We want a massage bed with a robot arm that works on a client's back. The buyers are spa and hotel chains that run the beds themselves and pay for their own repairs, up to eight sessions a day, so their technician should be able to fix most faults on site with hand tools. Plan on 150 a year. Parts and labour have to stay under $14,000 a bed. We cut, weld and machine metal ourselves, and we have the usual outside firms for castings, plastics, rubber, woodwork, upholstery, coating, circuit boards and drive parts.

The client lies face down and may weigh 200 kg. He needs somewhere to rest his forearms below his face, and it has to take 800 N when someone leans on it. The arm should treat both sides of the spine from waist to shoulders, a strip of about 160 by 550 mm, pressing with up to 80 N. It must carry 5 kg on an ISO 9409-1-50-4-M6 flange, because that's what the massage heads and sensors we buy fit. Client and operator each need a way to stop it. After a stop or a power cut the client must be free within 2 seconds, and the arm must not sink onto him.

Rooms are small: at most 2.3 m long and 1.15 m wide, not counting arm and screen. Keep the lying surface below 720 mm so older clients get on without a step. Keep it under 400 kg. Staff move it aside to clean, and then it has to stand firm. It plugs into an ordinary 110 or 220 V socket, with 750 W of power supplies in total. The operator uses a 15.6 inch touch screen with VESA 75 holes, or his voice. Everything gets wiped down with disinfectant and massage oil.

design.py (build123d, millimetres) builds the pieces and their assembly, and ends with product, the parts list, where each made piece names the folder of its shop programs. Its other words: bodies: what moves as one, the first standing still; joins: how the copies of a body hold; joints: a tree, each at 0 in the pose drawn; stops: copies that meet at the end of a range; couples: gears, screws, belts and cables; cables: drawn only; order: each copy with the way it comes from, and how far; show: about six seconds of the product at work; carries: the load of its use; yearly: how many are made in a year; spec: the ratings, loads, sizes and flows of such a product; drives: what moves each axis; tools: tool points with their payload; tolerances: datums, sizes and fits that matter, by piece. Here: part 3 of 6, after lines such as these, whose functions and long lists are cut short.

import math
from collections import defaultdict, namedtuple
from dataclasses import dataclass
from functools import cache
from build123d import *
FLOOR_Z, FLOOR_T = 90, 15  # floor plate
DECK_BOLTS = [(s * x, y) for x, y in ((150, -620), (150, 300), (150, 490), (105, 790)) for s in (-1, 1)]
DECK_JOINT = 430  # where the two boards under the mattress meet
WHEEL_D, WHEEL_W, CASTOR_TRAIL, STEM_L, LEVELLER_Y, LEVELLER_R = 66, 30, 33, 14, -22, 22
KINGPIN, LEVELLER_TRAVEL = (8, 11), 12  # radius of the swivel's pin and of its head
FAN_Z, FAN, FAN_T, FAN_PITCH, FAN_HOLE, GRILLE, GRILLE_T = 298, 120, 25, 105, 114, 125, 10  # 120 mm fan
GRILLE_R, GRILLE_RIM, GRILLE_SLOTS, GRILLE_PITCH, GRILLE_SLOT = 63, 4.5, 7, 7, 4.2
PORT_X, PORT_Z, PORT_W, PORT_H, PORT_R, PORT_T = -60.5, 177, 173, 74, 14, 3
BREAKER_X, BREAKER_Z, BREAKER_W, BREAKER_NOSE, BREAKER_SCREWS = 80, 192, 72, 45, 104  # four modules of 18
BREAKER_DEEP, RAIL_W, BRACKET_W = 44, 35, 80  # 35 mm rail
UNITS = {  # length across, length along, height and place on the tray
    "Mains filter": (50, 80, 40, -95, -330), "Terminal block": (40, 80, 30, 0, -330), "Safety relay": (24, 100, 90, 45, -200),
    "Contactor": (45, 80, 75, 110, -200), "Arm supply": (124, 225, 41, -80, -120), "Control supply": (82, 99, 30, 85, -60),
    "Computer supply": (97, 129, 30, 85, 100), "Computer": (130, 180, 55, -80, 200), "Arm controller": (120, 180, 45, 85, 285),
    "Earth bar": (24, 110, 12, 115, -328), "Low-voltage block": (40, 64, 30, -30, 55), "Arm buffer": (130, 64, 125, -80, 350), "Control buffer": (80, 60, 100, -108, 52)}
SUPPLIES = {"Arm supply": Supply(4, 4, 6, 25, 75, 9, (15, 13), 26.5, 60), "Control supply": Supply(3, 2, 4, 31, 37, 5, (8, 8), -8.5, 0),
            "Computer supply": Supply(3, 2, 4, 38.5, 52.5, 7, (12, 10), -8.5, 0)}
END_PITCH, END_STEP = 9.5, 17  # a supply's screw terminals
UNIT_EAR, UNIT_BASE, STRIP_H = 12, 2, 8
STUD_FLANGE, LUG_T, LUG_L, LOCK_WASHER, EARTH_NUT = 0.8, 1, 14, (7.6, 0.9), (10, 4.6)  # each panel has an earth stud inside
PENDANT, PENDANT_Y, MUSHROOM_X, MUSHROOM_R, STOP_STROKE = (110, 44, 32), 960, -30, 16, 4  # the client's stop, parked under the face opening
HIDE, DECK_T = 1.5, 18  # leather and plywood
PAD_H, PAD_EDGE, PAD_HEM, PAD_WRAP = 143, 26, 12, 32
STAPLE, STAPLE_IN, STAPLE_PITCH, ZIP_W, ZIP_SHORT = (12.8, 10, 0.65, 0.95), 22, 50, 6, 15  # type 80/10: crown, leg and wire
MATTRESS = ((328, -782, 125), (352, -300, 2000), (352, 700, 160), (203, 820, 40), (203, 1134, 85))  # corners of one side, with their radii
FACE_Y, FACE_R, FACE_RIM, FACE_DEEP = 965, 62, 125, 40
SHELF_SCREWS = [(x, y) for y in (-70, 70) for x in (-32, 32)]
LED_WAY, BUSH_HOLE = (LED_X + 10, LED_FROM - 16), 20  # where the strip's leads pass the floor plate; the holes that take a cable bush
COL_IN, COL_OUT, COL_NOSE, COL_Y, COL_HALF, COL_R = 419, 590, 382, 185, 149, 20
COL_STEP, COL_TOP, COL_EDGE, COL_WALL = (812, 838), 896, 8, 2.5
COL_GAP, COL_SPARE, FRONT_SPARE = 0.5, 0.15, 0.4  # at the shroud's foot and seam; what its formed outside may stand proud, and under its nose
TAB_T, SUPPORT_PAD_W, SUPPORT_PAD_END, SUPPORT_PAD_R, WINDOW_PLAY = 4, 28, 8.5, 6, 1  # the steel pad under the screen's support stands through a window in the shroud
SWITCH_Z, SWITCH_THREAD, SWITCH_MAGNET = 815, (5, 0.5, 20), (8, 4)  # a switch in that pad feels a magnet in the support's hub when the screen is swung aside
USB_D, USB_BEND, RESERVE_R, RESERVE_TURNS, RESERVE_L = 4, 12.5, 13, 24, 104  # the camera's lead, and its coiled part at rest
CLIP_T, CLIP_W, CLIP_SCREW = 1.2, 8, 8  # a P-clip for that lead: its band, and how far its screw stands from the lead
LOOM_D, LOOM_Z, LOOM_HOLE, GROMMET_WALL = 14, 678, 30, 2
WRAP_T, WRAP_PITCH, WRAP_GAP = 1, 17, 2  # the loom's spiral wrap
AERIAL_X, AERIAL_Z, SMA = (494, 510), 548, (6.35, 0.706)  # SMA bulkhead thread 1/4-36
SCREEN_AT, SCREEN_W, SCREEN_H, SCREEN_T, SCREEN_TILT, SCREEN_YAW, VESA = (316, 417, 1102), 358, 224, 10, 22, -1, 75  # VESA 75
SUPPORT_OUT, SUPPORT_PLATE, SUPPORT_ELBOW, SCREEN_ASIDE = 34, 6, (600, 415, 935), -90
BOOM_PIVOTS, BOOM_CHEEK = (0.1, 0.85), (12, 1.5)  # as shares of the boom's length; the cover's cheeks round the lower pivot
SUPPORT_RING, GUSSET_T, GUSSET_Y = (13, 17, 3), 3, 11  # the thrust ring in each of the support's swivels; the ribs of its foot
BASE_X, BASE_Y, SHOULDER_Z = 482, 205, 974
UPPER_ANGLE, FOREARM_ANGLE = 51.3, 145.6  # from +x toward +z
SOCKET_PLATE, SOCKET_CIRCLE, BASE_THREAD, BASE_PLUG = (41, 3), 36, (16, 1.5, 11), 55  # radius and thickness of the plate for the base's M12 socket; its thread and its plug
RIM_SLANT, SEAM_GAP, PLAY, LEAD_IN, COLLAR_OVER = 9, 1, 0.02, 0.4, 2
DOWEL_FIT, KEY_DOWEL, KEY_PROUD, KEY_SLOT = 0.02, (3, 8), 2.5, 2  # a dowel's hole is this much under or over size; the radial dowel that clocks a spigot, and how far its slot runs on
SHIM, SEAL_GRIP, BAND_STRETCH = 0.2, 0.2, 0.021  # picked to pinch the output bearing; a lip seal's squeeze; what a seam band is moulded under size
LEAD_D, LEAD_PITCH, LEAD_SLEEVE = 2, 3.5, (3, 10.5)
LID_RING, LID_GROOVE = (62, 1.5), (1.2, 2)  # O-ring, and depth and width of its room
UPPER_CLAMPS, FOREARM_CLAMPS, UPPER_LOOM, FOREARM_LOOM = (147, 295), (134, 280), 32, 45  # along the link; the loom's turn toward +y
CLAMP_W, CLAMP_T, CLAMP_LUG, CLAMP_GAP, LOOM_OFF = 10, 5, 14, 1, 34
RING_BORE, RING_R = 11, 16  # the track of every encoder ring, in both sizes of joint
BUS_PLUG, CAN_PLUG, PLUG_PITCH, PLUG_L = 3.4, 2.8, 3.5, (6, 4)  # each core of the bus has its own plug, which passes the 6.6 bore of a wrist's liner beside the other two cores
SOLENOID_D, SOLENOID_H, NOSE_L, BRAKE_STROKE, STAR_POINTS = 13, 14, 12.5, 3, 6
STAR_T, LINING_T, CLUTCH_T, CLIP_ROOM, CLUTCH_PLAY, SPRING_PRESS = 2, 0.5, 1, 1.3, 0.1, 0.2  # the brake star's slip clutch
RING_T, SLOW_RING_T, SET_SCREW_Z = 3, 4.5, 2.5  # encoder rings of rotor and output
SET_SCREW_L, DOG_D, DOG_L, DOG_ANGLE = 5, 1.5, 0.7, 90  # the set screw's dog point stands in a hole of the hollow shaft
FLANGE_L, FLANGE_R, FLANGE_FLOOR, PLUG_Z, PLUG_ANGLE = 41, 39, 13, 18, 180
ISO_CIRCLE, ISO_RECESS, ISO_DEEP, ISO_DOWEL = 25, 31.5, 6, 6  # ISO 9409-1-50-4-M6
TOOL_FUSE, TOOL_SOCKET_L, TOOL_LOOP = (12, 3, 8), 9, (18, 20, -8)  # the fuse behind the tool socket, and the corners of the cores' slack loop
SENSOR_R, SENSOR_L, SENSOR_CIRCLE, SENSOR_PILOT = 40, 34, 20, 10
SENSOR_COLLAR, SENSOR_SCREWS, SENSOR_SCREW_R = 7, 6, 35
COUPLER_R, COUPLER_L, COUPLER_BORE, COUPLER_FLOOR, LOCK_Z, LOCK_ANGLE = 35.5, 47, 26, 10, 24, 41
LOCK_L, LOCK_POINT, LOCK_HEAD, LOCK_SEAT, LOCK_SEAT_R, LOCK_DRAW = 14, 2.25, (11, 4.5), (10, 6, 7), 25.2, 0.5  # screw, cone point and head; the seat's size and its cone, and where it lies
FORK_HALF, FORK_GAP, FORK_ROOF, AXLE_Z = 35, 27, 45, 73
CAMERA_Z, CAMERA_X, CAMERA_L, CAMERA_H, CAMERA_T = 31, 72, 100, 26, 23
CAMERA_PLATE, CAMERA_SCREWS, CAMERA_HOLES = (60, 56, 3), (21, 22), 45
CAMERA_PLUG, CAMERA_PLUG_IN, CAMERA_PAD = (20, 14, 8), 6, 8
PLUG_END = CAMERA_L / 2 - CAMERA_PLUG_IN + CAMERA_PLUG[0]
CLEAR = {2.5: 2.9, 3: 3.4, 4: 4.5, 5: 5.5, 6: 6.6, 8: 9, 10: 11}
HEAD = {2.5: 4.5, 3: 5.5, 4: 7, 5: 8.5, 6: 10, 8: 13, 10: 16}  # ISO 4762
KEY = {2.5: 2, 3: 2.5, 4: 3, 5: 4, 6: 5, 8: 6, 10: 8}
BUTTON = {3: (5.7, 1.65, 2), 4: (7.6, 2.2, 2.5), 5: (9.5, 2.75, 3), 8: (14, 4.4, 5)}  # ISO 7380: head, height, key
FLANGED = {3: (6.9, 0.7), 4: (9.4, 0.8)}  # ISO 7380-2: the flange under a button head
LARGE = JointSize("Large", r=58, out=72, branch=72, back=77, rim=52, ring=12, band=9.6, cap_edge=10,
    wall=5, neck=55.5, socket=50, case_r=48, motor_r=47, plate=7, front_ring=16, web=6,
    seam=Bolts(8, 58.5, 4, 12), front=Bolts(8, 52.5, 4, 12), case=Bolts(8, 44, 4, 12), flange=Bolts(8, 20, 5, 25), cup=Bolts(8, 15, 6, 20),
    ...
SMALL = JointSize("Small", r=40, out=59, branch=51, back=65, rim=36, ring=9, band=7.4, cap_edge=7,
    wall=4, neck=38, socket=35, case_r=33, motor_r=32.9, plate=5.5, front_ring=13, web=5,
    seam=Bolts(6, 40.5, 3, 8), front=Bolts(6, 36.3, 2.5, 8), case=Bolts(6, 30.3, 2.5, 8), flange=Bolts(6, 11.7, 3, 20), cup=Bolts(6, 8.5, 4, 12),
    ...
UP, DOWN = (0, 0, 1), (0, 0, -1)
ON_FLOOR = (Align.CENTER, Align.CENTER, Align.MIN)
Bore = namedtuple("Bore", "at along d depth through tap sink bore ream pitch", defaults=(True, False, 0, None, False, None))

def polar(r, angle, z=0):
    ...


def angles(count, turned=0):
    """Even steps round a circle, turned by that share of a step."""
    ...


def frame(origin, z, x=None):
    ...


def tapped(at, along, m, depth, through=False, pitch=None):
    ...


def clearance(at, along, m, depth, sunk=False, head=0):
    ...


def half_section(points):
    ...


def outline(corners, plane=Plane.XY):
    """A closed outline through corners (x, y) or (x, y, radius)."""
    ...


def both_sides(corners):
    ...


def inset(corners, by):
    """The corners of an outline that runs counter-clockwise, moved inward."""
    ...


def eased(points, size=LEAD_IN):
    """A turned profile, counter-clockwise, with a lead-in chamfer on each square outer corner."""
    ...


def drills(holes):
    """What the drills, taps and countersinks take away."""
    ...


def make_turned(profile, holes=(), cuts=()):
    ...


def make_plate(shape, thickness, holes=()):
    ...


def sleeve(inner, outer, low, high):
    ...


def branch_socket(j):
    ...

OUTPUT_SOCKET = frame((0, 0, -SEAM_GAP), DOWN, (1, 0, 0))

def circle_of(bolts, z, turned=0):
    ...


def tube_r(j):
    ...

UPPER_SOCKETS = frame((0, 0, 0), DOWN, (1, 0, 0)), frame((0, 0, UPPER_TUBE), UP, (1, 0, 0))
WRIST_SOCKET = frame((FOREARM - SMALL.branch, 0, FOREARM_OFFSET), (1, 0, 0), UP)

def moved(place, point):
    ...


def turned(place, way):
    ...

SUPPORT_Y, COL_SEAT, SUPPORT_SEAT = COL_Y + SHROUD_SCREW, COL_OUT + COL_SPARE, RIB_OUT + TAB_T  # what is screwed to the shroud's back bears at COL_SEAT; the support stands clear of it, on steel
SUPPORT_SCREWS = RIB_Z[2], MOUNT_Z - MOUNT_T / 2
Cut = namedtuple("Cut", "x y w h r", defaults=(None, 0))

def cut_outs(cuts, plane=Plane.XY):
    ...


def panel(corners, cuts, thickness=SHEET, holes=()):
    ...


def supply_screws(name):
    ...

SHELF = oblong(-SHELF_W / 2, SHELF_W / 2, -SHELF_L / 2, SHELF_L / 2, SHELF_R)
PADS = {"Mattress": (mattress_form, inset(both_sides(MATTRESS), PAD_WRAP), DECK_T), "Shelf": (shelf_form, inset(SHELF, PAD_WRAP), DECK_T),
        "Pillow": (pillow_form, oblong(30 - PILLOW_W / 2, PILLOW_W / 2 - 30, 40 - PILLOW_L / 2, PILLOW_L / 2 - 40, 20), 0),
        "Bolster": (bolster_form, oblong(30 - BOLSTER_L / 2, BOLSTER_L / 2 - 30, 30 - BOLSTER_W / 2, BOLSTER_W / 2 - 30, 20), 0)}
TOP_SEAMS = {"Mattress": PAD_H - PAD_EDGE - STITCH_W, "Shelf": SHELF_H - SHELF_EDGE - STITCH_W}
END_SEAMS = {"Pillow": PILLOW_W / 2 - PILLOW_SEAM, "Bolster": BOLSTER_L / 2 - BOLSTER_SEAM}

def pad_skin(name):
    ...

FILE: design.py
def make_cover(name):
    """The top panel, or a cushion's body; the bolster's two hollows are of one piece with its body"""
    with BuildPart() as cover:
        add(pad_skin(name))
        if name in TOP_SEAMS:
            split(bisect_by=Plane.XY.offset(TOP_SEAMS[name]), keep=Keep.TOP)
        else:
            Box(2 * END_SEAMS[name], 4 * PAD_H, 4 * PAD_H, mode=Mode.INTERSECT)
    return cover.part


def make_border(name, lining=False):
    """What lies under the top seam: the border, or the lining of the face opening."""
    with BuildPart() as border:
        add(pad_skin(name))
        split(bisect_by=Plane.XY.offset(TOP_SEAMS[name]), keep=Keep.BOTTOM)
        if name == "Mattress":
            with Locations((0, FACE_Y)):
                Cylinder(FACE_RIM, 2 * PAD_H, mode=Mode.INTERSECT if lining else Mode.SUBTRACT)
    return border.part


def make_end_panel(name):
    with BuildPart() as end:
        add(pad_skin(name))
        split(bisect_by=Plane.YZ.offset(END_SEAMS[name]), keep=Keep.TOP)
    return end.part


def zip_length(name):
    return 2 * (PADS[name][1][1][0] - ZIP_SHORT)


def cushion_base(name):
    return panel(PADS[name][1], [Cut(0, 0, zip_length(name), ZIP_W, 1)], HIDE)


def make_zip(name):
    return make_plate(cut_outs([Cut(0, 0, zip_length(name), ZIP_W, 1)]), HIDE)


def staple_places(corners):
    """Under a board, all round its edge."""
    edge = outline(inset(corners, STAPLE_IN)).wire()
    count = math.ceil(edge.length / STAPLE_PITCH)
    return [frame(edge @ (k / count), DOWN, edge % (k / count)) for k in range(count)]


def make_foam(name):
    form, _, board = PADS[name]
    with BuildPart() as foam:
        add(form(HIDE))
        if board:
            split(bisect_by=Plane.XY.offset(HIDE + board), keep=Keep.TOP)
    return foam.part


TEE_NUTS = {8: (11, 22, 1.5, 9.8), 6: (12, 19, 1.3, 7.7)}  # height, flange, sheet and barrel


def tee_holes(m, spots):
    return [Bore((x, y, DECK_T), DOWN, TEE_NUTS[m][3], DECK_T) for x, y in spots]


def deck(side):
    """The board under the body (side -1) or under the head (1)."""
    with BuildSketch() as board:
        add(outline(inset(both_sides(MATTRESS), PAD_HEM)))
        with Locations((0, FACE_Y)):
            Circle(FACE_R + HIDE + 0.3, mode=Mode.SUBTRACT)
        with Locations((0, DECK_JOINT + side * 1000.25)):
            Rectangle(1000, 2000, mode=Mode.INTERSECT)
    return board.sketch, DECK_T, tee_holes(8, [(x, y) for x, y in DECK_BOLTS if side * (y - DECK_JOINT) > 0])


def shelf_board():
    return panel(inset(SHELF, PAD_HEM), [], DECK_T, tee_holes(6, SHELF_SCREWS))


# ======================================== Bought parts ========================================
def make_screw(standard, m, length):
    """ISO 4762 cap screw, ISO 7380 button head or ISO 10642 countersunk screw; the shank points to -z."""
    shank = [(0, -length), (0.4 * m, -length), (m / 2, 0.1 * m - length)]
    if standard == "ISO4762":
        top, key, head = m, KEY[m], [(m / 2, 0), (HEAD[m] / 2, 0), (HEAD[m] / 2, 0.9 * m), (HEAD[m] / 2 - 0.1 * m, m)]
    elif standard == "ISO7380":
        d, top, key = BUTTON[m]
        head = [(m / 2, 0), (d / 2, 0), (d / 2, 0.15 * top), (0.42 * d, 0.55 * top), (0.24 * d, top)]
    else:
        top, key, head = 0, BUTTON[m][2], [(m / 2, -0.62 * m), (1.12 * m, 0)]
    with BuildPart() as screw:
        revolve(half_section([*shank, *head, (0, top)]), Axis.Z)
        with BuildSketch(Plane.XY.offset(top)):
            RegularPolygon(key / 2, 6, major_radius=False)
        extrude(amount=-0.4 * m, mode=Mode.SUBTRACT)
    return screw.part


def make_nut(across, high, bore):
    with BuildPart() as nut:
        with BuildSketch():
            RegularPolygon(across / 2, 6, major_radius=False)
            Circle(bore / 2, mode=Mode.SUBTRACT)
        extrude(amount=high)
    return nut.part


def make_standoff(length):
    with BuildPart() as post:
        with BuildSketch():
            RegularPolygon(2.75, 6, major_radius=False)
        extrude(amount=length)
        with Locations((0, 0, -3)):
            Cylinder(1.5, 6)
        with Locations((0, 0, length - 3)):
            Cylinder(1.5, 6, mode=Mode.SUBTRACT)
    return post.part


def make_tee_nut(m):
    """Its four prongs, which are driven into the plywood and keep it from turning, are left out"""
    high, flange, sheet, barrel = TEE_NUTS[m]
    return make_turned([(m / 2, sheet - high), (barrel / 2, sheet - high), (barrel / 2, 0), (flange / 2, 0), (flange / 2, sheet), (m / 2, sheet)])


def make_clamp_nut():
    """ISO 10511 M3, with its nylon insert."""
    with BuildPart() as nut:
        add(make_nut(5.5, 2.4, 3))
        revolve(half_section([(1.5, 2), (2.6, 2), (2.6, 3.5), (2.2, 4), (1.5, 4)]), Axis.Z)
    return nut.part


def make_set_screw():
    """ISO 4028 M2.5, with a dog point."""
    tip = DOG_L - SET_SCREW_L
    with BuildPart() as screw:
        revolve(half_section([(0, -SET_SCREW_L), (DOG_D / 2, -SET_SCREW_L), (DOG_D / 2, tip), (0.95, tip), (1.25, tip + 0.3), (1.25, 0), (0, 0)]), Axis.Z)
        with BuildSketch():
            RegularPolygon(0.65, 6, major_radius=False)
        extrude(amount=-1.9, mode=Mode.SUBTRACT)
    return screw.part


def make_dowel(d, length):
    """ISO 2338."""
    return make_turned([(0, 0), (0.4 * d, 0), (d / 2, 0.1 * d), (d / 2, length - 0.1 * d), (0.4 * d, length), (0, length)])

def make_staple():
    crown, leg, thick, wide = STAPLE
    side = [(crown / 2, thick), (crown / 2, 2 * thick - leg), (crown / 2 - thick / 2, thick - leg), (crown / 2 - thick, 2 * thick - leg), (crown / 2 - thick, 0)]
    with BuildPart() as staple:
        extrude(outline(both_sides(side), Plane.XZ), wide / 2, both=True)
    return staple.part


def make_lock_washer():
    """DIN 127 B, pressed flat."""
    r, thick = LOCK_WASHER[0] / 2, LOCK_WASHER[1]
    with BuildPart() as washer:
        revolve(half_section(sleeve(r - 1.5, r, 0, thick)), Axis.Z)
        with Locations(Location((r, 0, thick / 2), (30, 0, 0))):
            Box(r, 0.3, 4 * thick, mode=Mode.SUBTRACT)
    return washer.part


def make_wave_spring(j):
    """Three waves; its upper crests are drawn into the clutch plate that they press."""
    swing = (j.wave.high + SPRING_PRESS - j.wave.t) / 2
    rims = [Edge.make_spline([polar(d / 2, angle, swing * (1 + math.cos(math.radians(3 * angle)))) for angle in angles(36)], periodic=True) for d in (j.wave.inner, j.wave.outer)]
    with BuildPart() as spring:
        extrude(Face.make_surface_from_curves(*rims), j.wave.t, dir=UP)
    return spring.part


def make_lining(j):
    return make_turned(sleeve(j.star_seat + 0.5, j.clutch_r, 0, LINING_T))


def make_circlip(j):
    """Sprung into its groove, with its gap at -y."""
    clip, inner = j.clip, j.clip.groove / 2
    across = clip.gap / 2 + clip.hole
    with BuildPart() as ring:
        with BuildSketch():
            with Locations((0, 0.2 * clip.back)):
                Circle(inner + 0.8 * clip.back)
            with Locations((0, -0.6 * inner)):
                Rectangle(2 * (across + clip.hole), inner + clip.lug, align=(Align.CENTER, Align.MAX))
            Circle(inner + clip.lug, mode=Mode.INTERSECT)
            Circle(inner, mode=Mode.SUBTRACT)
            Rectangle(clip.gap, 2 * inner, align=(Align.CENTER, Align.MAX), mode=Mode.SUBTRACT)
            with Locations(*[(side * across, -math.sqrt((inner + clip.lug - clip.hole) ** 2 - across**2)) for side in (-1, 1)]):
                Circle(clip.hole / 2, mode=Mode.SUBTRACT)
        extrude(amount=clip.t)
    return ring.part


def make_retaining_ring(j):
    """Sprung into its groove."""
    inner = j.snap.groove / 2
    with BuildPart() as ring:
        with BuildSketch():
            Circle(inner + j.snap.wall)
            Circle(inner, mode=Mode.SUBTRACT)
            Rectangle(j.snap.wall, 2 * inner, align=(Align.CENTER, Align.MAX), mode=Mode.SUBTRACT)
        extrude(amount=j.snap.t)
    return ring.part


def make_keeper_screw(j):
    d, thick = FLANGED[j.keeper.m]
    with BuildPart() as screw:
        add(make_screw("ISO7380", j.keeper.m, j.keeper.length))
        Cylinder(d / 2, thick, align=ON_FLOOR)
    return screw.part


def make_lead_sleeve():
    with BuildPart() as piece:
        with BuildSketch():
            SlotOverall(LEAD_SLEEVE[1] - 2 * PLAY, LEAD_SLEEVE[0] - 2 * PLAY, rotation=90)
            SlotCenterToCenter(2 * LEAD_PITCH, LEAD_D + 0.3, rotation=90, mode=Mode.SUBTRACT)
        extrude(amount=LARGE.rear_to - LARGE.rear_from)
    return piece.part


def make_lid_ring():
    with BuildPart() as ring:
        Torus(sum(LID_RING) / 2, LID_RING[1] / 2)
    return ring.part


def make_slow_ring(j):
    """The output's encoder ring. It comes off for the board under it, and its set screw's dog point brings it back to the same height and angle."""
    bore = tube_r(j) + PLAY
    return make_turned(sleeve(bore, RING_R, 0, SLOW_RING_T), [tapped(polar(RING_R, DOG_ANGLE, SET_SCREW_Z), polar(-1, DOG_ANGLE), 2.5, RING_R - bore, True)])


def make_ball_ring(size, outer):
    """One ring of a sealed ball bearing; the outer one carries the seals and the balls, which run in the inner one's groove."""
    r, big, wide = size[0] / 2, size[1] / 2, size[2]
    land, back, mid, h = r + 0.28 * (big - r), big - 0.28 * (big - r), wide / 2, 0.14 * (big - r)
    if outer:
        return make_turned([(land + 0.1, 0.3), (back, 0.3), (back, 0), (big, 0), (big, wide), (back, wide), (back, wide - 0.3), (land + 0.1, wide - 0.3),
                            (land + 0.1, mid + h + 0.05), (land - h + 0.05, mid), (land + 0.1, mid - h - 0.05)])
    return make_turned([(r, 0), (land, 0), (land, mid - h), (land - h, mid), (land, mid + h), (land, wide), (r, wide)])


def make_roller_ring(size, outer):
    """One ring of a crossed roller bearing; the rollers are a ridge on the inner one."""
    r, big, wide = size[0] / 2, size[1] / 2, size[2]
    pitch, mid, h = (r + big) / 2 - 0.4, wide / 2, wide / 4
    if outer:
        return make_turned([(pitch + 0.25, 0), (big, 0), (big, wide), (pitch + 0.25, wide), (pitch + 0.25, mid + h - 0.2), (pitch + h + 0.05, mid), (pitch + 0.25, mid - h + 0.2)])
    return make_turned([(r, 0), (pitch - 0.25, 0), (pitch - 0.25, mid - h), (pitch, mid - h), (pitch + h, mid), (pitch, mid + h), (pitch - 0.25, mid + h), (pitch - 0.25, wide), (r, wide)])


def make_lip_seal(j):
    r, big, wide = j.seal[0] / 2 - SEAL_GRIP, j.seal[1] / 2 + SEAL_GRIP, j.seal[2]
    return make_turned([(r + 0.8, 0), (big, 0), (big, wide), (big - 1, wide), (big - 1, 1), (r + 1.6, 1), (r + 0.8, wide - 0.5), (r, wide - 1)])


def make_circular_spline(j):
    return make_turned(sleeve(j.cup_r + 0.1, j.spline_r, j.spline_from, j.spline_to), [clearance(at, UP, j.spline.m, j.spline_w) for at in circle_of(j.spline, j.spline_from, 0.5)])


def make_flexspline(j):
    """Ordered with the boss holes of the high-torque pattern. By friction alone, 8 x M6 at 14.5 kN carry 260 N m and 6 x M4 at 6.3 kN carry 48 N m: 1.7 times the drives' peaks. The large brake slips at 216 N m, which leaves 1.2 times."""
    boss, end = j.hub_to + j.boss_t, j.spline_to - 0.5
    profile = [(j.boss_bore, j.hub_to), (j.boss_r, j.hub_to), (j.boss_r, j.hub_to + 1.2), (j.cup_r, j.hub_to + 1.2), (j.cup_r, end), (j.cup_r - 0.6, end), (j.cup_r - 0.6, j.hub_to + 1.8),
               (j.boss_r, j.hub_to + 1.8), (j.boss_r, boss), (j.boss_bore, boss)]
    return make_turned(profile, [clearance(at, UP, j.cup.m, j.boss_t) for at in circle_of(j.cup, j.hub_to)])


def make_wave_generator(j):
    """Ordered without its keyed hub: the plug is bored and drilled for the rotor shaft, inside the flexible bearing's bore."""
    bore, rim, low, high = j.plug_bore, j.cup_r - 0.7, j.spline_from + 0.6, j.spline_to - 0.6
    profile = [(bore, j.spline_from), (j.plug_r, j.spline_from), (j.plug_r, low), (rim, low), (rim, high), (j.plug_r, high), (j.plug_r, j.spline_to), (bore, j.spline_to)]
    return make_turned(profile, [clearance(at, UP, j.cam.m, j.spline_w) for at in circle_of(j.cam, j.spline_from)])


def make_stator(j):
    inner, outer, low, high = j.gap_r + 1, j.stator_r - 2.2, j.stack_from - j.winding, j.stack_to + j.winding
    return make_turned([(j.gap_r, j.stack_from), (inner, j.stack_from), (inner, low), (outer, low), (outer, j.stack_from), (j.stator_r, j.stack_from), (j.stator_r, j.stack_to),
                        (outer, j.stack_to), (outer, high), (inner, high), (inner, j.stack_to), (j.gap_r, j.stack_to)])


def make_rotor(j):
    return make_turned(sleeve(j.rotor_r, j.gap_r - 0.6, j.stack_from, j.stack_to + 1))


def make_solenoid(j):
    """Its threaded nose guides the brake pin down to the star."""
    r, seat = j.pin / 2 + 0.03, 6 - BRAKE_STROKE
    return make_turned([(r, -NOSE_L), (j.nose / 2, -NOSE_L), (j.nose / 2, 0), (SOLENOID_D / 2, 0), (SOLENOID_D / 2, SOLENOID_H), (0, SOLENOID_H), (0, 9), (3.1, 9), (3.1, seat), (r, seat)])


def make_brake_pin(j):
    """Held back by the coil; its spring drives it between the star's points."""
    return make_turned([(0, -NOSE_L), (j.pin / 2 - 0.3, -NOSE_L), (j.pin / 2, 0.3 - NOSE_L), (j.pin / 2, 6), (3, 6), (3, 9), (0, 9)])


def make_socket(long, wide, high, way):
    """A keyed socket with its plug in it; the leads leave along way."""
    with BuildPart() as socket:
        Box(long, wide, high, align=ON_FLOOR)
        chamfer(socket.edges().filter_by(way).sort_by(Axis.Y)[-2:], 0.6)
    return socket.part


def make_bus_socket(size, upright):
    """With its three plugs in it, which point down or toward -x: 48 V, the CAN pair and 0 V. The keys of the two round ones differ."""
    mouth = frame((0, 0, 0), DOWN, (1, 0, 0)) if upright else frame((-size[0] / 2, 0, size[2] / 2), (-1, 0, 0), UP)
    with BuildPart() as socket:
        add(make_socket(*size, Axis.Z if upright else Axis.X))
        with BuildSketch(Plane(mouth)):
            Rectangle(CAN_PLUG, CAN_PLUG)
            with Locations((0, -PLUG_PITCH), (0, PLUG_PITCH)):
                Circle(BUS_PLUG / 2)
        extrude(amount=PLUG_L[upright])
    return socket.part


def make_base_socket():
    """With its plug on it; the flange lies on z = 0 and the thread below."""
    r, long = BASE_THREAD[0] / 2, BASE_THREAD[2]
    return make_turned([(0, -long), (r, -long), (r, 0), (10, 0), (10, 3), (7, 3), (7, 10), (10, 10), (10, BASE_PLUG - 10), (6, BASE_PLUG), (0, BASE_PLUG)])


def make_force_sensor():
    with BuildPart() as sensor:
        revolve(half_section([(0, -3), (ISO_RECESS / 2 - PLAY, -3), (ISO_RECESS / 2 - PLAY, 0), (SENSOR_R - 2, 0), (SENSOR_R - 2, SENSOR_COLLAR), (SENSOR_R, SENSOR_COLLAR + 1), (SENSOR_R, 19), (SENSOR_R - 1, 19), (SENSOR_R - 1, 21), (SENSOR_R, 21),
                              (SENSOR_R, SENSOR_L - 1), (SENSOR_R - 1, SENSOR_L), (SENSOR_PILOT - PLAY, SENSOR_L), (SENSOR_PILOT - PLAY, SENSOR_L + 3), (0, SENSOR_L + 3)]), Axis.Z)
        with Locations((ISO_CIRCLE, 0, 0)):  # its dowel
            Cylinder(ISO_DOWEL / 2 - PLAY, 10)
        with PolarLocations(SENSOR_SCREW_R, SENSOR_SCREWS):  # scallops for the screws of its collar
            Cylinder(4.2, SENSOR_COLLAR, align=ON_FLOOR, mode=Mode.SUBTRACT)
            Cylinder(2, SENSOR_COLLAR + 6, align=ON_FLOOR, mode=Mode.SUBTRACT)
        with Locations((0, -SENSOR_R - 5, 20)):
            Box(18, 16, 20)
        add(drills([clearance(polar(ISO_CIRCLE, angle, SENSOR_L), DOWN, 6, SENSOR_L, head=SENSOR_L - 10) for angle in angles(4, 0.5)]), mode=Mode.SUBTRACT)
        add(drills([tapped(polar(SENSOR_CIRCLE, angle, SENSOR_L), DOWN, 5, 9) for angle in angles(4)]), mode=Mode.SUBTRACT)
    return sensor.part


def make_sensor_screw():
    return make_turned([(0, 1.5), (3, 1.5), (3.5, 2), (3.5, SENSOR_COLLAR), (2, SENSOR_COLLAR), (2, SENSOR_COLLAR + 6), (0, SENSOR_COLLAR + 6)])


def make_lock_pin():
    """M6 with a 90 degree point; a coin fits the slot of its knurled head."""
    r, high = LOCK_HEAD[0] / 2, LOCK_HEAD[1]
    with BuildPart() as pin:
        revolve(half_section([(0, -LOCK_L), (3 - LOCK_POINT, -LOCK_L), (3, LOCK_POINT - LOCK_L), (3, 0), (r, 0), (r, high - 1), (r - 1, high), (0, high)]), Axis.Z)
        with Locations((0, 0, high)):
            Box(3 * r, 1.6, 3.2, mode=Mode.SUBTRACT)
    return pin.part


def make_lock_seat():
    """Its face lies on z = 0."""
    d, long, cone = LOCK_SEAT
    return make_turned(eased([(0, -long), (d / 2, -long), (d / 2, 0), (cone / 2, 0), (0, -cone / 2)], 0.3))


def make_tool_socket():
    return make_turned([(0, -TOOL_SOCKET_L), (4, -TOOL_SOCKET_L), (4, 0), (5.5, 0), (5.5, 3), (4.5, 3), (4.5, 8), (0, 8)])


def make_camera_plug():
    long, wide, high = CAMERA_PLUG
    with BuildPart() as plug:
        with BuildSketch(Plane.YZ.offset(-PLUG_END)):
            with Locations((0, CAMERA_T / 2)):
                RectangleRounded(wide, high, 3)
        extrude(amount=long)
        chamfer(plug.faces().sort_by(Axis.X)[0].edges(), 1.5)
    return plug.part


def make_camera():
    with BuildPart() as camera:
        with BuildSketch():
            SlotOverall(CAMERA_L, CAMERA_H)
        extrude(amount=CAMERA_T)
        fillet(camera.edges().group_by(Axis.Z)[0], 4)
        add(drills([tapped((side * CAMERA_HOLES / 2, 0, 0), UP, 3, 6) for side in (-1, 1)]), mode=Mode.SUBTRACT)
        with BuildSketch(Plane.XY.offset(CAMERA_T)):
            SlotOverall(CAMERA_L - 3, CAMERA_H - 3)
        extrude(amount=-1, mode=Mode.SUBTRACT)
        add(make_camera_plug(), mode=Mode.SUBTRACT)
    return camera.part


def make_camera_window():
    with BuildPart() as window:
        with BuildSketch(Plane.XY.offset(CAMERA_T - 1)):
            SlotOverall(CAMERA_L - 3, CAMERA_H - 3)
        extrude(amount=1.5)
        with Locations(*[(x, 0, CAMERA_T + 0.5) for x in (-33, -12, 4, 33)]):
            Cylinder(4.5, 1.2, mode=Mode.SUBTRACT)
    return window.part


AXLE_H, RACE_Z, THUMB_Z, CASTOR_HEAD = WHEEL_D / 2, FLOOR_Z - 6, 56, FLOOR_Z - 19


def kingpin(play=0):
    """From the axis to the underside of the upper race."""
    pin, head = KINGPIN
    return [(0, RACE_Z - 9 - play), (head + play, RACE_Z - 9 - play), (head + play, RACE_Z - 6 + play), (pin + play, RACE_Z - 6 + play), (pin + play, RACE_Z)]


def make_castor_stem():
    """With the swivel's upper race and its kingpin."""
    return make_turned([*kingpin(), (27, RACE_Z), (27, FLOOR_Z), (6, FLOOR_Z), (6, FLOOR_Z + STEM_L), (0, FLOOR_Z + STEM_L)])


def make_castor_body():
    """Swivel head, two cheeks and the ring that guides the levelling foot; the wheel trails toward +y."""
    gap, head = WHEEL_W / 2 + 1, CASTOR_HEAD
    with BuildPart() as body:
        revolve(half_section([(0, head), (29, head), (31, head + 4), (31, head + 11), (27, RACE_Z), (0, RACE_Z)]), Axis.Z)
        with Locations((0, LEVELLER_Y, 24)):
            Cylinder(LEVELLER_R + 6, 17, align=ON_FLOOR)
        cheek = [(2, head + 2), (4, 41), (-8, 41), (-8, 24), (CASTOR_TRAIL + 4, AXLE_H - 11, 8), (CASTOR_TRAIL + 10, AXLE_H + 12, 8), (CASTOR_TRAIL + 4, head + 2)]
        for side in (-1, 1):
            extrude(outline(cheek, Plane.YZ.offset(side * (gap + 4))), 4, both=True)
        with Locations((0, 20, head - 3)):
            Box(2 * gap + 14, CASTOR_TRAIL, 9, align=ON_FLOOR)
        with Locations((0, LEVELLER_Y - LEVELLER_R - 1, 40)):
            Box(16, 6, head - 36, align=ON_FLOOR)
        with Locations((0, LEVELLER_Y + 2, head)):
            Cylinder(LEVELLER_R + 6.5, 6, align=ON_FLOOR)
        with Locations((0, LEVELLER_Y, 0)):
            Cylinder(LEVELLER_R + 0.2, head, align=ON_FLOOR, mode=Mode.SUBTRACT)
        with Locations(frame((0, CASTOR_TRAIL, AXLE_H), (1, 0, 0))):
            Cylinder(WHEEL_D / 2 + 1, 2 * gap, mode=Mode.SUBTRACT)
            Cylinder(4, 2 * gap + 19)
        revolve(half_section([*kingpin(0.05), (0, RACE_Z)]), Axis.Z, mode=Mode.SUBTRACT)
    return body.part


def make_castor_foot():
    """The thumb wheel drives its spindle; the thread is left out"""
    collar = THUMB_Z + 1 + LEVELLER_TRAVEL
    return make_turned([(0, 9), (LEVELLER_R - 3, 9), (LEVELLER_R - 1, 12), (LEVELLER_R - 1, 46), (12, THUMB_Z), (6, THUMB_Z), (6, collar), (8, collar), (8, collar + 1.5), (0, collar + 1.5)])


def make_castor_thumb_wheel():
    with BuildPart() as wheel:
        revolve(half_section([(6.05, THUMB_Z), (LEVELLER_R - 1, THUMB_Z), (LEVELLER_R - 1, CASTOR_HEAD), (8.2, CASTOR_HEAD), (8.2, THUMB_Z + 1), (6.05, THUMB_Z + 1)]), Axis.Z)
        with Locations((0, 0, THUMB_Z)):
            with PolarLocations(LEVELLER_R, 10):
                Cylinder(4, 40, mode=Mode.SUBTRACT)
    return wheel.part


def make_castor_wheel():
    with BuildPart() as wheel:
        Cylinder(WHEEL_D / 2, WHEEL_W)
        fillet(wheel.edges().filter_by(GeomType.CIRCLE), 9)
        with Locations((0, 0, WHEEL_W / 2), (0, 0, -WHEEL_W / 2)):
            Cylinder(WHEEL_D / 2 - 12, 4, mode=Mode.SUBTRACT)
        Cylinder(9, WHEEL_W + 1)
        Cylinder(4.03, 2 * WHEEL_W, mode=Mode.SUBTRACT)
    return wheel.part


def make_fan():
    with BuildPart() as fan:
        with BuildSketch():
            RectangleRounded(FAN, FAN, 6)
            Circle(FAN / 2 - 2, mode=Mode.SUBTRACT)
            with GridLocations(FAN_PITCH, FAN_PITCH, 2, 2):
                Circle(CLEAR[4] / 2, mode=Mode.SUBTRACT)
        extrude(amount=FAN_T)
        Cylinder(21, FAN_T, align=ON_FLOOR)
        with Locations(*[Rot(0, 0, angle) * Pos(0, 0, FAN_T - 3) for angle in (0, 90)]):
            Box(FAN - 2, 5, 3, align=ON_FLOOR)
        with Locations(*[Rot(0, 0, angle) * Pos(36, 0, 11) * Rot(35, 0, 0) for angle in angles(7)]):
            Box(38, 26, 1.2)
    return fan.part


def make_grille():
    with BuildPart() as grille:
        with BuildSketch():
            RectangleRounded(GRILLE, GRILLE, 6)
        extrude(amount=GRILLE_T)
        chamfer(grille.edges().group_by(Axis.Z)[-1], 1.5)
        with BuildSketch():
            Circle(GRILLE_R)
            Rectangle(GRILLE - 2 * GRILLE_RIM, GRILLE - 2 * GRILLE_RIM, mode=Mode.INTERSECT)
        extrude(amount=GRILLE_T - 2.5, mode=Mode.SUBTRACT)
        with BuildSketch(Plane.XY.offset(GRILLE_T)):
            for k in range(GRILLE_SLOTS):
                Circle(GRILLE_R - k * GRILLE_PITCH)
                Circle(GRILLE_R - k * GRILLE_PITCH - GRILLE_SLOT, mode=Mode.SUBTRACT)
            Rectangle(GRILLE - 2 * GRILLE_RIM, GRILLE - 2 * GRILLE_RIM, mode=Mode.INTERSECT)
            with Locations(*[Rot(0, 0, angle) * Pos(0, y) for angle in (0, 90, -45) for y in (-2.5, 2.5)]):  # three double spokes
                Rectangle(2 * GRILLE, 2.4, mode=Mode.SUBTRACT)
        extrude(amount=-3, mode=Mode.SUBTRACT)
        add(drills([tapped((a * FAN_PITCH / 2, b * FAN_PITCH / 2, 0), UP, 4, GRILLE_T - 1.6, True) for a in (-1, 1) for b in (-1, 1)]), mode=Mode.SUBTRACT)
    return grille.part


def make_gland():
    """A spare way, shut by its blanking insert."""
    with BuildPart() as gland:
        add(make_nut(24, 5, 10))
        revolve(half_section([(5, -10), (10, -10), (10, 9), (12, 9), (12, 20), (9.5, 24), (5, 24), (5, 14), (0, 14), (0, 10), (5, 10)]), Axis.Z)
    return gland.part


def make_snap_in(cut, deep, recess):
    """An inlet or a rocker switch: bezel on z = 0, body below it."""
    with BuildPart() as part:
        Box(cut[0] + 3.5, cut[1] + 3.5, 2, align=ON_FLOOR)
        with Locations((0, 0, -deep)):
            Box(cut[0] - 0.4, cut[1] - 0.4, deep, align=ON_FLOOR)
        with Locations((0, 0, -PORT_T - 3)):  # catches
            Box(cut[0] / 2, cut[1] + 0.8, 3, align=ON_FLOOR)
        if recess:
            with BuildSketch(Plane.XY.offset(2)):
                add(outline([(-8, -12, 1), (4, -12), (8, -7), (8, 7), (4, 12), (-8, 12, 1)]))
                with Locations((-2, -7), (-2, 7), (2, 0)):
                    Rectangle(4, 2, mode=Mode.SUBTRACT)
            extrude(amount=-recess, mode=Mode.SUBTRACT)
        else:
            extrude(outline([(-8, 2), (8, 2), (8, 6), (0, 3.5), (-8, 3)], Plane.YZ), 5, both=True)
    return part.part


def make_breaker():
    """Its shoulders lie on z = 0, behind the panel, and its back on the rail."""
    with BuildPart() as breaker:
        with Locations((0, 0, -BREAKER_DEEP)):
            Box(BREAKER_W, 82, BREAKER_DEEP, align=ON_FLOOR)
        Box(BREAKER_W, BREAKER_NOSE, 20, align=ON_FLOOR)
        with Locations(*[(0, side * (RAIL_W / 2 + 4.1), -BREAKER_DEEP - 4) for side in (-1, 1)]):
            Box(BREAKER_W, 8, 4, align=ON_FLOOR)
        with Locations((18, 10, 20), (20, -15, 20)):  # test and reset buttons
            Cylinder(3.5, 4)
        with Locations((0, 0, 20), (-18, 0, 20)):
            Box(0.6, BREAKER_NOSE, 1, mode=Mode.SUBTRACT)
    return breaker.part


def make_breaker_lever():
    with BuildPart() as lever:
        with Locations((-27, -6, 20), (-9, -6, 20)):
            Box(11, 14, 6, align=ON_FLOOR)
        with Locations((-16, -2, 24)):
            Box(38, 6, 6, align=ON_FLOOR)
    return lever.part


def make_unit(wide, long, high):
    """An enclosed electrical unit with cooling slots or ribs along its sides, and a fixing ear at each end."""
    with BuildPart() as unit:
        Box(wide, long, high, align=ON_FLOOR)
        chamfer(unit.edges().group_by(Axis.Z)[-1], 1)
        with Locations((0, 0, high / 2)):
            with GridLocations(wide, 8, 2, int(long // 8) - 2):
                Box(3, 3, 0.6 * high, mode=Mode.SUBTRACT)
        with BuildSketch():
            RectangleRounded(min(wide - 4, 30), long + 2 * UNIT_EAR, 3)
            with Locations(*[(0, side * (long + UNIT_EAR) / 2) for side in (-1, 1)]):
                Circle(CLEAR[4] / 2, mode=Mode.SUBTRACT)
        extrude(amount=UNIT_BASE)
    return unit.part


def make_filter_terminals():
    _, long, high = UNITS["Mains filter"][:3]
    with BuildPart() as strip:
        with Locations((0, 0, high)):
            Box(40, long - 8, STRIP_H, align=ON_FLOOR)
        chamfer(strip.edges().group_by(Axis.Z)[-1], 1)
    return strip.part


def end_y(name, k):
    """Across a supply, where terminal k stands: live, neutral, earth, then the outputs."""
    return 3 - UNITS[name][0] / 2 + (k + 0.5) * END_PITCH


def supply_threads(name):
    return [thread(False, SUPPLIES[name].m, (y, x, 0), (y, x, SUPPLIES[name].deep)) for x, y in supply_screws(name)]


def make_supply(name):
    """Its length runs along x, with the terminals at +x."""
    (wide, long, high), unit = UNITS[name][:3], SUPPLIES[name]
    edge, middle = long / 2 - END_STEP, (long - END_STEP) / 2
    with BuildPart() as supply:
        with Locations((-END_STEP / 2, 0, 0)):
            Box(long - END_STEP, wide, high, align=ON_FLOOR)
        Box(long, wide, 1.5, align=ON_FLOOR)
        with Locations((middle - 1, end_y(name, (unit.ends - 1) / 2), 0)):
            Box(END_STEP - 2, unit.ends * END_PITCH + 1.5, high - 13, align=ON_FLOOR)
        with Locations(*[(middle - 1, end_y(name, k - 0.5), 0) for k in range(unit.ends + 1)]):  # barriers
            Box(END_STEP - 2, 1.5, high - 5, align=ON_FLOOR)
        with Locations(*[(middle, end_y(name, k), high - 13) for k in range(unit.ends)]):  # terminal screws
            Cylinder(0.35 * END_PITCH, 2.5, align=ON_FLOOR)
            with Locations((0, 0, 2.5)):
                Box(0.6 * END_PITCH, 1, 1.6, mode=Mode.SUBTRACT)
        with Locations(Location((edge, wide / 2 - 5, high / 2), (0, 90, 0))):  # trims the output voltage
            Cylinder(2.5, 4, align=ON_FLOOR)
        with Locations((unit.vent_x, 0, high)):
            with GridLocations(8, 8, *unit.vents):
                Cylinder(2.5, 2, mode=Mode.SUBTRACT)
        if unit.fan:
            with BuildSketch(Plane.XY.offset(high)):
                with Locations(((unit.fan - long) / 2 + 8, 0)):
                    for r in (1, 0.78, 0.56):
                        Circle(r * unit.fan / 2)
                        Circle(r * unit.fan / 2 - 4, mode=Mode.SUBTRACT)
                    Rectangle(unit.fan, 3, mode=Mode.SUBTRACT)
                    Rectangle(3, unit.fan, mode=Mode.SUBTRACT)
            extrude(amount=-1, mode=Mode.SUBTRACT)
        with Locations(*[(y, x, 0) for x, y in supply_screws(name)]):
            Cylinder(unit.m / 2, unit.deep, align=ON_FLOOR, mode=Mode.SUBTRACT)
    return supply.part


def make_terminal_cover(name):
    _, long, high = UNITS[name][:3]
    y, row = end_y(name, (SUPPLIES[name].ends - 1) / 2), SUPPLIES[name].ends * END_PITCH + 1.5
    with BuildPart() as cover:
        with Locations((long / 2, y, high - 0.5)):
            for along, down in ((END_STEP - 0.3, 1.2), (1.2, 7)):
                Box(along, row, down, align=(Align.MAX, Align.CENTER, Align.MAX))
    return cover.part


def make_tube_plug(wide, high, wall):
    """Its ribs are squeezed into a box section below z = 0."""
    with BuildPart() as plug:
        with BuildSketch():
            RectangleRounded(wide, high, 2 * wall)
        extrude(amount=3)
        chamfer(plug.edges().group_by(Axis.Z)[-1], 1)
        with BuildSketch():
            RectangleRounded(wide - 2 * wall - 3, high - 2 * wall - 3, wall - 1.5)
        extrude(amount=-12)
        with BuildSketch(*[Plane.XY.offset(-z) for z in (4, 8, 12)]):
            RectangleRounded(wide - 2 * wall + 0.8, high - 2 * wall + 0.8, wall + 0.4)
        extrude(amount=1.5)
    return plug.part


def make_client_stop():
    long, wide, high = PENDANT
    with BuildPart() as grip:
        with BuildSketch():
            RectangleRounded(long, wide, 14)
        extrude(amount=high)
        fillet([*grip.edges().group_by(Axis.Z)[0], *grip.edges().group_by(Axis.Z)[-1]], 4)
        add(make_turned([(0, high - 16), (9, high - 16), (9, high - 6), (7.05, high - 6), (7.05, high), (0, high)]).moved(Pos(MUSHROOM_X, 0)), mode=Mode.SUBTRACT)
    return grip.part


def make_client_stop_button():
    """It latches when struck; z = 0 is the top of the grip."""
    return make_turned([(0, -9), (8.9, -9), (8.9, -6), (7, -6), (7, STOP_STROKE), (MUSHROOM_R, STOP_STROKE), (MUSHROOM_R, STOP_STROKE + 6), (MUSHROOM_R - 5, STOP_STROKE + 10), (0, STOP_STROKE + 11)])


def make_stop_button():
    return make_turned([(0, -45), (10, -45), (10, -14), (11, -14), (11, 0), (15, 0), (15, 10), (9, 10), (9, 16), (20, 16), (20, 24), (14, 29), (0, 30)])


def make_grommet():
    """Its groove takes the shroud's wall below z = 0."""
    groove, bore, rim, under = LOOM_HOLE / 2, LOOM_HOLE / 2 - GROMMET_WALL, LOOM_HOLE / 2 + 3, -COL_WALL - COL_SPARE - COL_GAP
    return make_turned([(bore, under - 2), (rim - 1, under - 2), (rim, under), (groove, under), (groove, 0), (rim, 0), (rim - 1, 2), (bore, 2)])


def make_cable_bush():
    """Its shank is squeezed into a hole below z = 0."""
    r = BUSH_HOLE / 2
    return make_turned([(r - 2, -FLOOR_T + 2), (r - 0.6, -FLOOR_T + 2), (r + 0.2, -FLOOR_T + 5), (r + 0.2, 0), (r + 2.5, 0), (r + 2.5, 1.5), (r - 1, 1.5), (r - 2, 0.5)])


def make_guide_bush():
    """The lead runs over its rounded mouth; the shank is pressed into a hole below z = 0."""
    r, bore = BUSH_HOLE / 2 + PLAY, BUSH_HOLE / 2 - 3
    with BuildPart() as bush:
        revolve(half_section([(bore, -TAB_T - 2), (r - LEAD_IN, -TAB_T - 2), (r, -TAB_T), (r, 0), (r + 2.5, 0), (r + 2.5, 5), (bore, 5)]), Axis.Z)
        fillet(bush.edges().group_by(Axis.Z)[-1].sort_by(SortBy.RADIUS)[0], 4.5)
    return bush.part


def make_lead_clip():
    """Drawn closed, its legs on z = 0; the lead runs along y."""
    r = USB_D / 2
    with BuildPart() as clip:
        with BuildSketch(Plane.XZ):
            Rectangle(CLIP_SCREW + CLIP_W / 2, 2 * CLIP_T, align=Align.MIN)
            with Locations((0, r + CLIP_T)):
                Circle(r + CLIP_T)
                Circle(r, mode=Mode.SUBTRACT)
        extrude(amount=CLIP_W / 2, both=True)
        fillet(clip.edges().filter_by(Axis.Z).group_by(Axis.X)[-1], 3)
        with Locations((CLIP_SCREW, 0)):
            Cylinder(CLEAR[3] / 2, 6 * CLIP_T, mode=Mode.SUBTRACT)
    return clip.part


def make_spiral_wrap():
    """It runs through the eyes of two clamps."""
    r, long = LOOM_D / 2, FOREARM_CLAMPS[1] - FOREARM_CLAMPS[0] + CLAMP_W
    with BuildPart() as turn:
        with BuildSketch(Plane.XZ):
            with Locations((r - WRAP_T / 2, 0)):
                Rectangle(2 * WRAP_T, WRAP_GAP)
        sweep(path=Edge.make_helix(WRAP_PITCH, WRAP_PITCH / 2, r - WRAP_T / 2), is_frenet=True)
    with BuildPart() as wrap:
        revolve(half_section(sleeve(r - WRAP_T, r, 0, long)), Axis.Z)
        for k in range(int(2 * (long - 2 * CLAMP_W - WRAP_GAP) / WRAP_PITCH)):
            add(turn.part.moved(Pos(0, 0, CLAMP_W + WRAP_GAP / 2 + k * WRAP_PITCH / 2) * Rot(0, 0, 180 * k + 45)), mode=Mode.SUBTRACT)
    return wrap.part


def make_swivel_switch():
    return make_turned(eased(sleeve(0, SWITCH_THREAD[0] / 2, -SWITCH_THREAD[2], 0), 0.3))


def make_swivel_magnet():
    return make_turned(eased(sleeve(0, SWITCH_MAGNET[0] / 2, 0, SWITCH_MAGNET[1]), 0.2))


def make_aerial():
    with BuildPart() as aerial:
        revolve(half_section([(0, -9), (SMA[0] / 2, -9), (SMA[0] / 2, 4), (4.5, 4), (4.5, 16), (0, 16)]), Axis.Z)
        with Locations(frame((0, 0, 11), (0, -1, 0.15))):
            Cone(3.8, 4.4, 46, align=ON_FLOOR)
    return aerial.part


def make_knob():
    with BuildPart() as knob:
        revolve(half_section([(0, -20), (4, -20), (4, 0), (10, 0), (10, 5), (25, 7), (25, 16), (21, 19), (0, 19)]), Axis.Z)
        with PolarLocations(29, 6):
            Cylinder(8, 50, mode=Mode.SUBTRACT)
    return knob.part


SCREEN = Pos(*SCREEN_AT) * Rot(0, 0, SCREEN_YAW) * Rot(0, SCREEN_TILT, 0) * frame((0, 0, 0), (-1, 0, 0), (0, -1, 0))  # its z looks at the bed
SUPPORT_FOOT = (COL_OUT + SUPPORT_OUT, SUPPORT_Y)
SUPPORT_HEAD = moved(SCREEN, (0, 0, -SCREEN_T - 52))
SUPPORT_LEVELS = 762, 800, 838, 872  # socket, lower arm's foot and top, elbow's seat
SUPPORT_ARM = Vector(*SUPPORT_FOOT, SUPPORT_LEVELS[2] - 16), Vector(*SUPPORT_ELBOW[:2], SUPPORT_LEVELS[3] - 18)
MAGNET_SEAT = Pos(*SUPPORT_FOOT, SWITCH_Z) * Rot(0, 0, -SCREEN_ASIDE) * frame((-12.5, 0, 0), (-1, 0, 0))  # the floor of a pocket that is drilled in the hub
SUPPORT_BOOM = Vector(SUPPORT_ELBOW) - (4, 0, 6), Vector(SUPPORT_HEAD)


def make_screen():
    with BuildPart() as screen:
        with BuildSketch():
            RectangleRounded(SCREEN_W, SCREEN_H, 5)
        extrude(amount=-SCREEN_T)
        with Locations((0, 6, 0)):
            Box(SCREEN_W - 14, SCREEN_H - 26, 0.8, mode=Mode.SUBTRACT)
        with Locations(*[(SCREEN_W / 2 + 9, y, -SCREEN_T / 2) for y in (-30, -52, -72)]):  # plugs
            Box(20, 13, 8)
        add(drills([tapped((a * VESA / 2, b * VESA / 2, -SCREEN_T), UP, 4, 6) for a in (-1, 1) for b in (-1, 1)]), mode=Mode.SUBTRACT)
    return screen.part


def bar(start, end, wide, high, r):
    """A rounded bar from point to point, its width level."""
    way = Vector(end) - Vector(start)
    with BuildPart() as piece:
        with BuildSketch(Plane(origin=start, z_dir=way, x_dir=way.cross(Vector(UP)))):
            RectangleRounded(wide, high, r)
        extrude(amount=way.length)
    return piece.part


def make_pivot_screw(r):
    """The head of one of the support's own screws."""
    with BuildPart() as head:
        Cylinder(r, 3, align=ON_FLOOR)
        with BuildSketch(Plane.XY.offset(3)):
            RegularPolygon(r / 2, 6)
        extrude(amount=-1, mode=Mode.SUBTRACT)
    return head.part


def make_support_ring():
    return make_turned(sleeve(*SUPPORT_RING[:2], 0, SUPPORT_RING[2]))


def make_support_foot():
    low, high = SUPPORT_LEVELS[:2]
    with BuildPart() as foot:
        with BuildSketch(Plane.YZ.offset(SUPPORT_SEAT)):
            with Locations((SUPPORT_Y, sum(SUPPORT_SCREWS) / 2)):
                RectangleRounded(36, SUPPORT_SCREWS[1] - SUPPORT_SCREWS[0] + 26, 10)
            with Locations(*[(SUPPORT_Y, z) for z in SUPPORT_SCREWS]):
                Circle(CLEAR[5] / 2, mode=Mode.SUBTRACT)
        extrude(amount=SUPPORT_PLATE)
        with Locations((*SUPPORT_FOOT, low)):
            Cylinder(17, high - low, align=ON_FLOOR)
            Box(SUPPORT_OUT - 3, 26, high - low - 4, align=(Align.MAX, Align.CENTER, Align.MIN))
            Cylinder(8, high - low + 18, align=ON_FLOOR)
        face = SUPPORT_SEAT + SUPPORT_PLATE - 1
        ribs = [(face, low + 1), (face, SUPPORT_SCREWS[0] - 8), (SUPPORT_FOOT[0] + 6, low + 1)], [(face, high - 5), (face + 9, high - 5), (face, SUPPORT_SCREWS[1] + 6)]
        for rib in ribs:
            for side in (-1, 1):
                extrude(outline(rib, Plane.XZ.offset(side * GUSSET_Y - SUPPORT_Y)), GUSSET_T / 2, both=True)
        add(make_pivot_screw(3).moved(frame((SUPPORT_FOOT[0] + 15, SUPPORT_Y, (low + high) / 2), (1, 0, 0))))  # sets the swivel's friction
        add([make_pivot_screw(3).moved(frame((face + 6, SUPPORT_Y + side * 12, z), (0, side, 0))) for side in (-1, 1) for z in (low + 8, high - 12)])
    return foot.part

def make_support_arm():
    _, low, high, seat = SUPPORT_LEVELS
    with BuildPart() as arm:
        with Locations((*SUPPORT_FOOT, low)):
            Cylinder(17, high - low, align=ON_FLOOR)
        add(bar(*SUPPORT_ARM, 26, 26, 7))
        with Locations((*SUPPORT_ELBOW[:2], seat - 40)):
            Cylinder(17, 40, align=ON_FLOOR)
            Cylinder(8, 70, align=ON_FLOOR)
        with Locations((*SUPPORT_FOOT, low)):
            Cylinder(8.03, 34, align=ON_FLOOR, mode=Mode.SUBTRACT)
            add(make_support_ring(), mode=Mode.SUBTRACT)
        with Locations(MAGNET_SEAT):
            Cylinder(SWITCH_MAGNET[0] / 2 + 0.05, 2 * SWITCH_MAGNET[1], align=ON_FLOOR, mode=Mode.SUBTRACT)
    return arm.part


def make_support_boom():
    seat = SUPPORT_LEVELS[-1]
    with BuildPart() as boom:
        with Locations((*SUPPORT_ELBOW[:2], seat)):
            Cylinder(17, SUPPORT_ELBOW[2] - seat + 8, align=ON_FLOOR)
        add(bar(*SUPPORT_BOOM, 30, 44, 8))
        with Locations(SUPPORT_HEAD):
            Sphere(29)
        with Locations(SCREEN * Pos(0, 0, -SCREEN_T - 40)):
            Cylinder(15, 38, align=ON_FLOOR)
        with BuildSketch(Plane(SCREEN).offset(-SCREEN_T)):
            RectangleRounded(VESA + 20, VESA + 20, 10)
            with GridLocations(VESA, VESA, 2, 2):
                Circle(CLEAR[4] / 2, mode=Mode.SUBTRACT)
        extrude(amount=-3)
        with Locations((*SUPPORT_ELBOW[:2], seat)):
            Cylinder(8.03, 32, align=ON_FLOOR, mode=Mode.SUBTRACT)
            add(make_support_ring(), mode=Mode.SUBTRACT)
        way = SUPPORT_BOOM[1] - SUPPORT_BOOM[0]
        across = way.cross(Vector(UP)).normalized()
        add([make_pivot_screw(5).moved(frame(SUPPORT_BOOM[0] + way * share + across * (14 * side), across * side)) for share in BOOM_PIVOTS for side in (-1, 1)])  # the lift's pivots
        add(make_pivot_screw(5).moved(Pos(*SUPPORT_ELBOW[:2], SUPPORT_ELBOW[2] + 7)))  # sets the spring's force
    return boom.part


def boom_cheeks():
    """The lower end of the boom's cover, which reaches up both sides to the pivot."""
    way = SUPPORT_BOOM[1] - SUPPORT_BOOM[0]
    r, thick = BOOM_CHEEK
    with BuildPart() as cheeks:
        with BuildSketch(Plane(origin=SUPPORT_BOOM[0] + way * BOOM_PIVOTS[0], x_dir=way, z_dir=way.cross(Vector(UP)))):
            add(outline([(-r, r, r - 1), (r, r, r - 1), (4 * r, -24), (4 * r, -30), (-r, -30, 5)]))
            Circle(5, mode=Mode.SUBTRACT)
        extrude(amount=15 + thick, both=True)
    return cheeks.part


def make_support_cover(host, start, end, shares, wide, drop, *more):
    """A cable cover under one of the support's arms, between two shares of its length."""
    with BuildPart() as cover:
        add(bar(*(start + (end - start) * share - (0, 0, drop) for share in shares), wide, wide, 5))
        for part in more:
            add(part)
        add(host, mode=Mode.SUBTRACT)
    return cover.part


# ======================================== Where each copy stands, and the order in which it goes in ========================================
PLACES, BODIES, JOINS, ORDER, JOINTS, STOPS, COUPLES, DRIVES, CABLES = defaultdict(list), defaultdict(list, frame=[]), [], [], [], [], [], [], []
SCREW_NAMES = {"ISO4762": "Cap screw", "ISO7380": "Button screw", "ISO10642": "Sunk screw"}
SCREWS, EARTHS = {}, []


def put(piece, place=Location(), body="frame"):
    PLACES[piece].append(place)
    BODIES[body].append(name := f"{piece}-{len(PLACES[piece])}")
    return name


def screw(standard, m, length, at, way, body="frame", place=Location()):
    """A screw whose head bears at that point and whose shank goes that way."""
    SCREWS[piece := f"{SCREW_NAMES[standard]} M{m:g}x{length}"] = standard, m, length
    return put(piece, place * frame(at, -Vector(way)), body)


def step(names, way=None, travel=60, place=Location()):
    names = [names] if isinstance(names, str) else list(names)
    return {"put": names} if way is None else {"put": names, "from": [round(v, 5) for v in turned(place, way)], "travel": travel}


def led_in(names, *moves):
    """A way in of several straight moves, listed from the place outward."""
    return {"put": [names] if isinstance(names, str) else list(names), "path": [list(move) for move in moves if any(move)]}


def fitted(piece, host, places, kind="press"):
    """A step that sets small pieces on a host, each along its own z."""
    copies = [put(piece, place) for place in places]
    join(kind, host, *copies)
    return step(copies, UP, 15, places[0])


def earth_steps(host, place):
    """A stud, stud-welded inside a panel before coating and left bare, with its lug and serrated nut. place: z into the cabinet, the lug's tail toward -y."""
    EARTHS.append(place)
    return [fitted("Earth stud", host, [place], "weld"), *(step(put(piece, place * Pos(0, 0, z)), UP, 15, place) for piece, z in (("Earth lug", STUD_FLANGE), ("Earth nut", STUD_FLANGE + LUG_T)))]


def earth_screw_steps(place, length):
    """A lug under a screw and its lock washer. place: z out of the sheet, the lug's tail toward -y."""
    return [*(step(put(piece, place * Pos(0, 0, z)), UP, 15, place) for piece, z in (("Earth lug", 0), ("Lock washer", LUG_T))),
            *screw_steps("ISO4762", 4, length, [((0, 0, LUG_T + LOCK_WASHER[1]), DOWN)], place=place)]


def inside(at, way):
    """An earth stud's place on an upright wall, its lug hanging down."""
    return frame(at, way, Vector(UP).cross(Vector(way)))


def screw_steps(standard, m, length, spots, body="frame", place=Location(), travel=None):
    """Screws at (seat, way in); those that point the same way go in together."""
    ways = defaultdict(list)
    for at, way in spots:
        ways[tuple(round(v, 5) for v in way)].append(screw(standard, m, length, at, way, body, place))
    return [step(names, -Vector(way), travel or length + 4, place) for way, names in ways.items()]


def group(name, steps):
    return {"group": name, "steps": steps}


def join(kind, first, *others):
    JOINS.extend([first, other, kind] for other in others)


def route(points, r, place=Location(), bodies="frame"):
    """Points of a cable along straights that are joined by bends of radius r. bodies: one, or one for each corner."""
    points = [Vector(p) for p in points]
    bodies = [bodies] * len(points) if isinstance(bodies, str) else bodies
    ways = [(b - a).normalized() for a, b in zip(points, points[1:])]
    through = [(bodies[0], points[0], ways[0])]
    for k in range(1, len(points) - 1):
        reach = r * math.tan(math.radians(ways[k - 1].get_angle(ways[k])) / 2)
        through += [(bodies[k], points[k] - ways[k - 1] * reach, ways[k - 1]), (bodies[k], points[k] + ways[k] * reach, ways[k])][:1 + (reach > 0.01)]
    through.append((bodies[-1], points[-1], ways[-1]))
    through = [spot for spot, after in zip(through, [*through[1:], None]) if after is None or (after[1] - spot[1]).length > 0.5]
    return [[body, [round(v, 2) for v in moved(place, at)], [round(v, 4) for v in turned(place, way)]] for body, at, way in through]


def backward(through):
    return [[body, at, [-v for v in way]] for body, at, way in reversed(through)]


def cable(d, finish, *parts):
    CABLES.append({"d": d, "finish": finish, "through": [spot for part in parts for spot in part]})


def in_plane(angle):
    return Vector(math.cos(math.radians(angle)), 0, math.sin(math.radians(angle)))


def next_joint(socket, j, z):
    """The joint whose branch takes the output in that socket, with its own axis along z."""
    seat = Plane(socket)
    return frame(seat.origin + seat.z_dir * j.branch - Vector(z) * j.axis, z, -seat.z_dir)


J1 = frame((BASE_X, BASE_Y, SHOULDER_Z - LARGE.axis), UP, (0, -1, 0))
BASE = J1 * OUTPUT_SOCKET
J2 = frame(moved(J1, (LARGE.branch + SEAM_GAP, 0, LARGE.axis)), (0, -1, 0), in_plane(UPPER_ANGLE))
UPPER = J2 * branch_socket(LARGE) * Rot(180, 0, 0)
J3 = next_joint(UPPER * UPPER_SOCKETS[1], LARGE, (0, -1, 0))
FORE = frame(moved(J3, (0, 0, -SEAM_GAP)), (0, 1, 0), in_plane(FOREARM_ANGLE))
J4 = next_joint(FORE * WRIST_SOCKET, SMALL, (0, 1, 0))
J5 = next_joint(J4 * OUTPUT_SOCKET, SMALL, (1, 0, 0))
J6 = next_joint(J5 * OUTPUT_SOCKET, SMALL, UP)
TOOL = J6 * OUTPUT_SOCKET
SENSOR = TOOL * Pos(0, 0, FLANGE_L)
COUPLER = SENSOR * Pos(0, 0, SENSOR_L)
FORK = COUPLER * Pos(0, 0, COUPLER_L)
ROLLER = FORK * frame((0, 0, AXLE_Z), (1, 0, 0))
LINKS = ("frame", "shoulder", "upper arm", "forearm", "wrist 1", "wrist 2", "tool")
ARM_JOINTS = (  # size, frame, the socket that its output enters, link of the housing, link of the output, range from straight up, angle as posed
    (LARGE, J1, BASE, "shoulder", "frame", 180, 0), (LARGE, J2, J1 * branch_socket(LARGE), "upper arm", "shoulder", 90, UPPER_ANGLE - 90),
    (LARGE, J3, FORE, "upper arm", "forearm", 160, FOREARM_ANGLE - UPPER_ANGLE), (SMALL, J4, J5 * branch_socket(SMALL), "forearm", "wrist 1", 100, FOREARM_ANGLE - 180),
    (SMALL, J5, J6 * branch_socket(SMALL), "wrist 1", "wrist 2", 180, 90), (SMALL, J6, TOOL, "wrist 2", "tool", 360, 0))
# Socket screws in the arm are of class 12.9, countersunk ones 10.9, and all are set with thread locker
RATINGS = {LARGE: {"rated": 87, "peak": 150, "speed": 144}, SMALL: {"rated": 7.8, "peak": 28, "speed": 180}}
RATIO = 100


def bearing(name, place, inner_body, outer_body):
    return put(f"{name} inner ring", place, inner_body), put(f"{name} outer ring", place, outer_body)


def dowels(size, host, places, body):
    """A step that presses dowels in, each along its own z."""
    pins = [put(f"Dowel {size[0]}x{size[1]}", place, body) for place in places]
    join("press", host, *pins)
    return step(pins, DOWN, size[1] + 5, places[0])


def key_step(key, host, body):
    return dowels(KEY_DOWEL, host, [key.place * frame((key.r + KEY_PROUD, 0, key.z), (-1, 0, 0))], body)
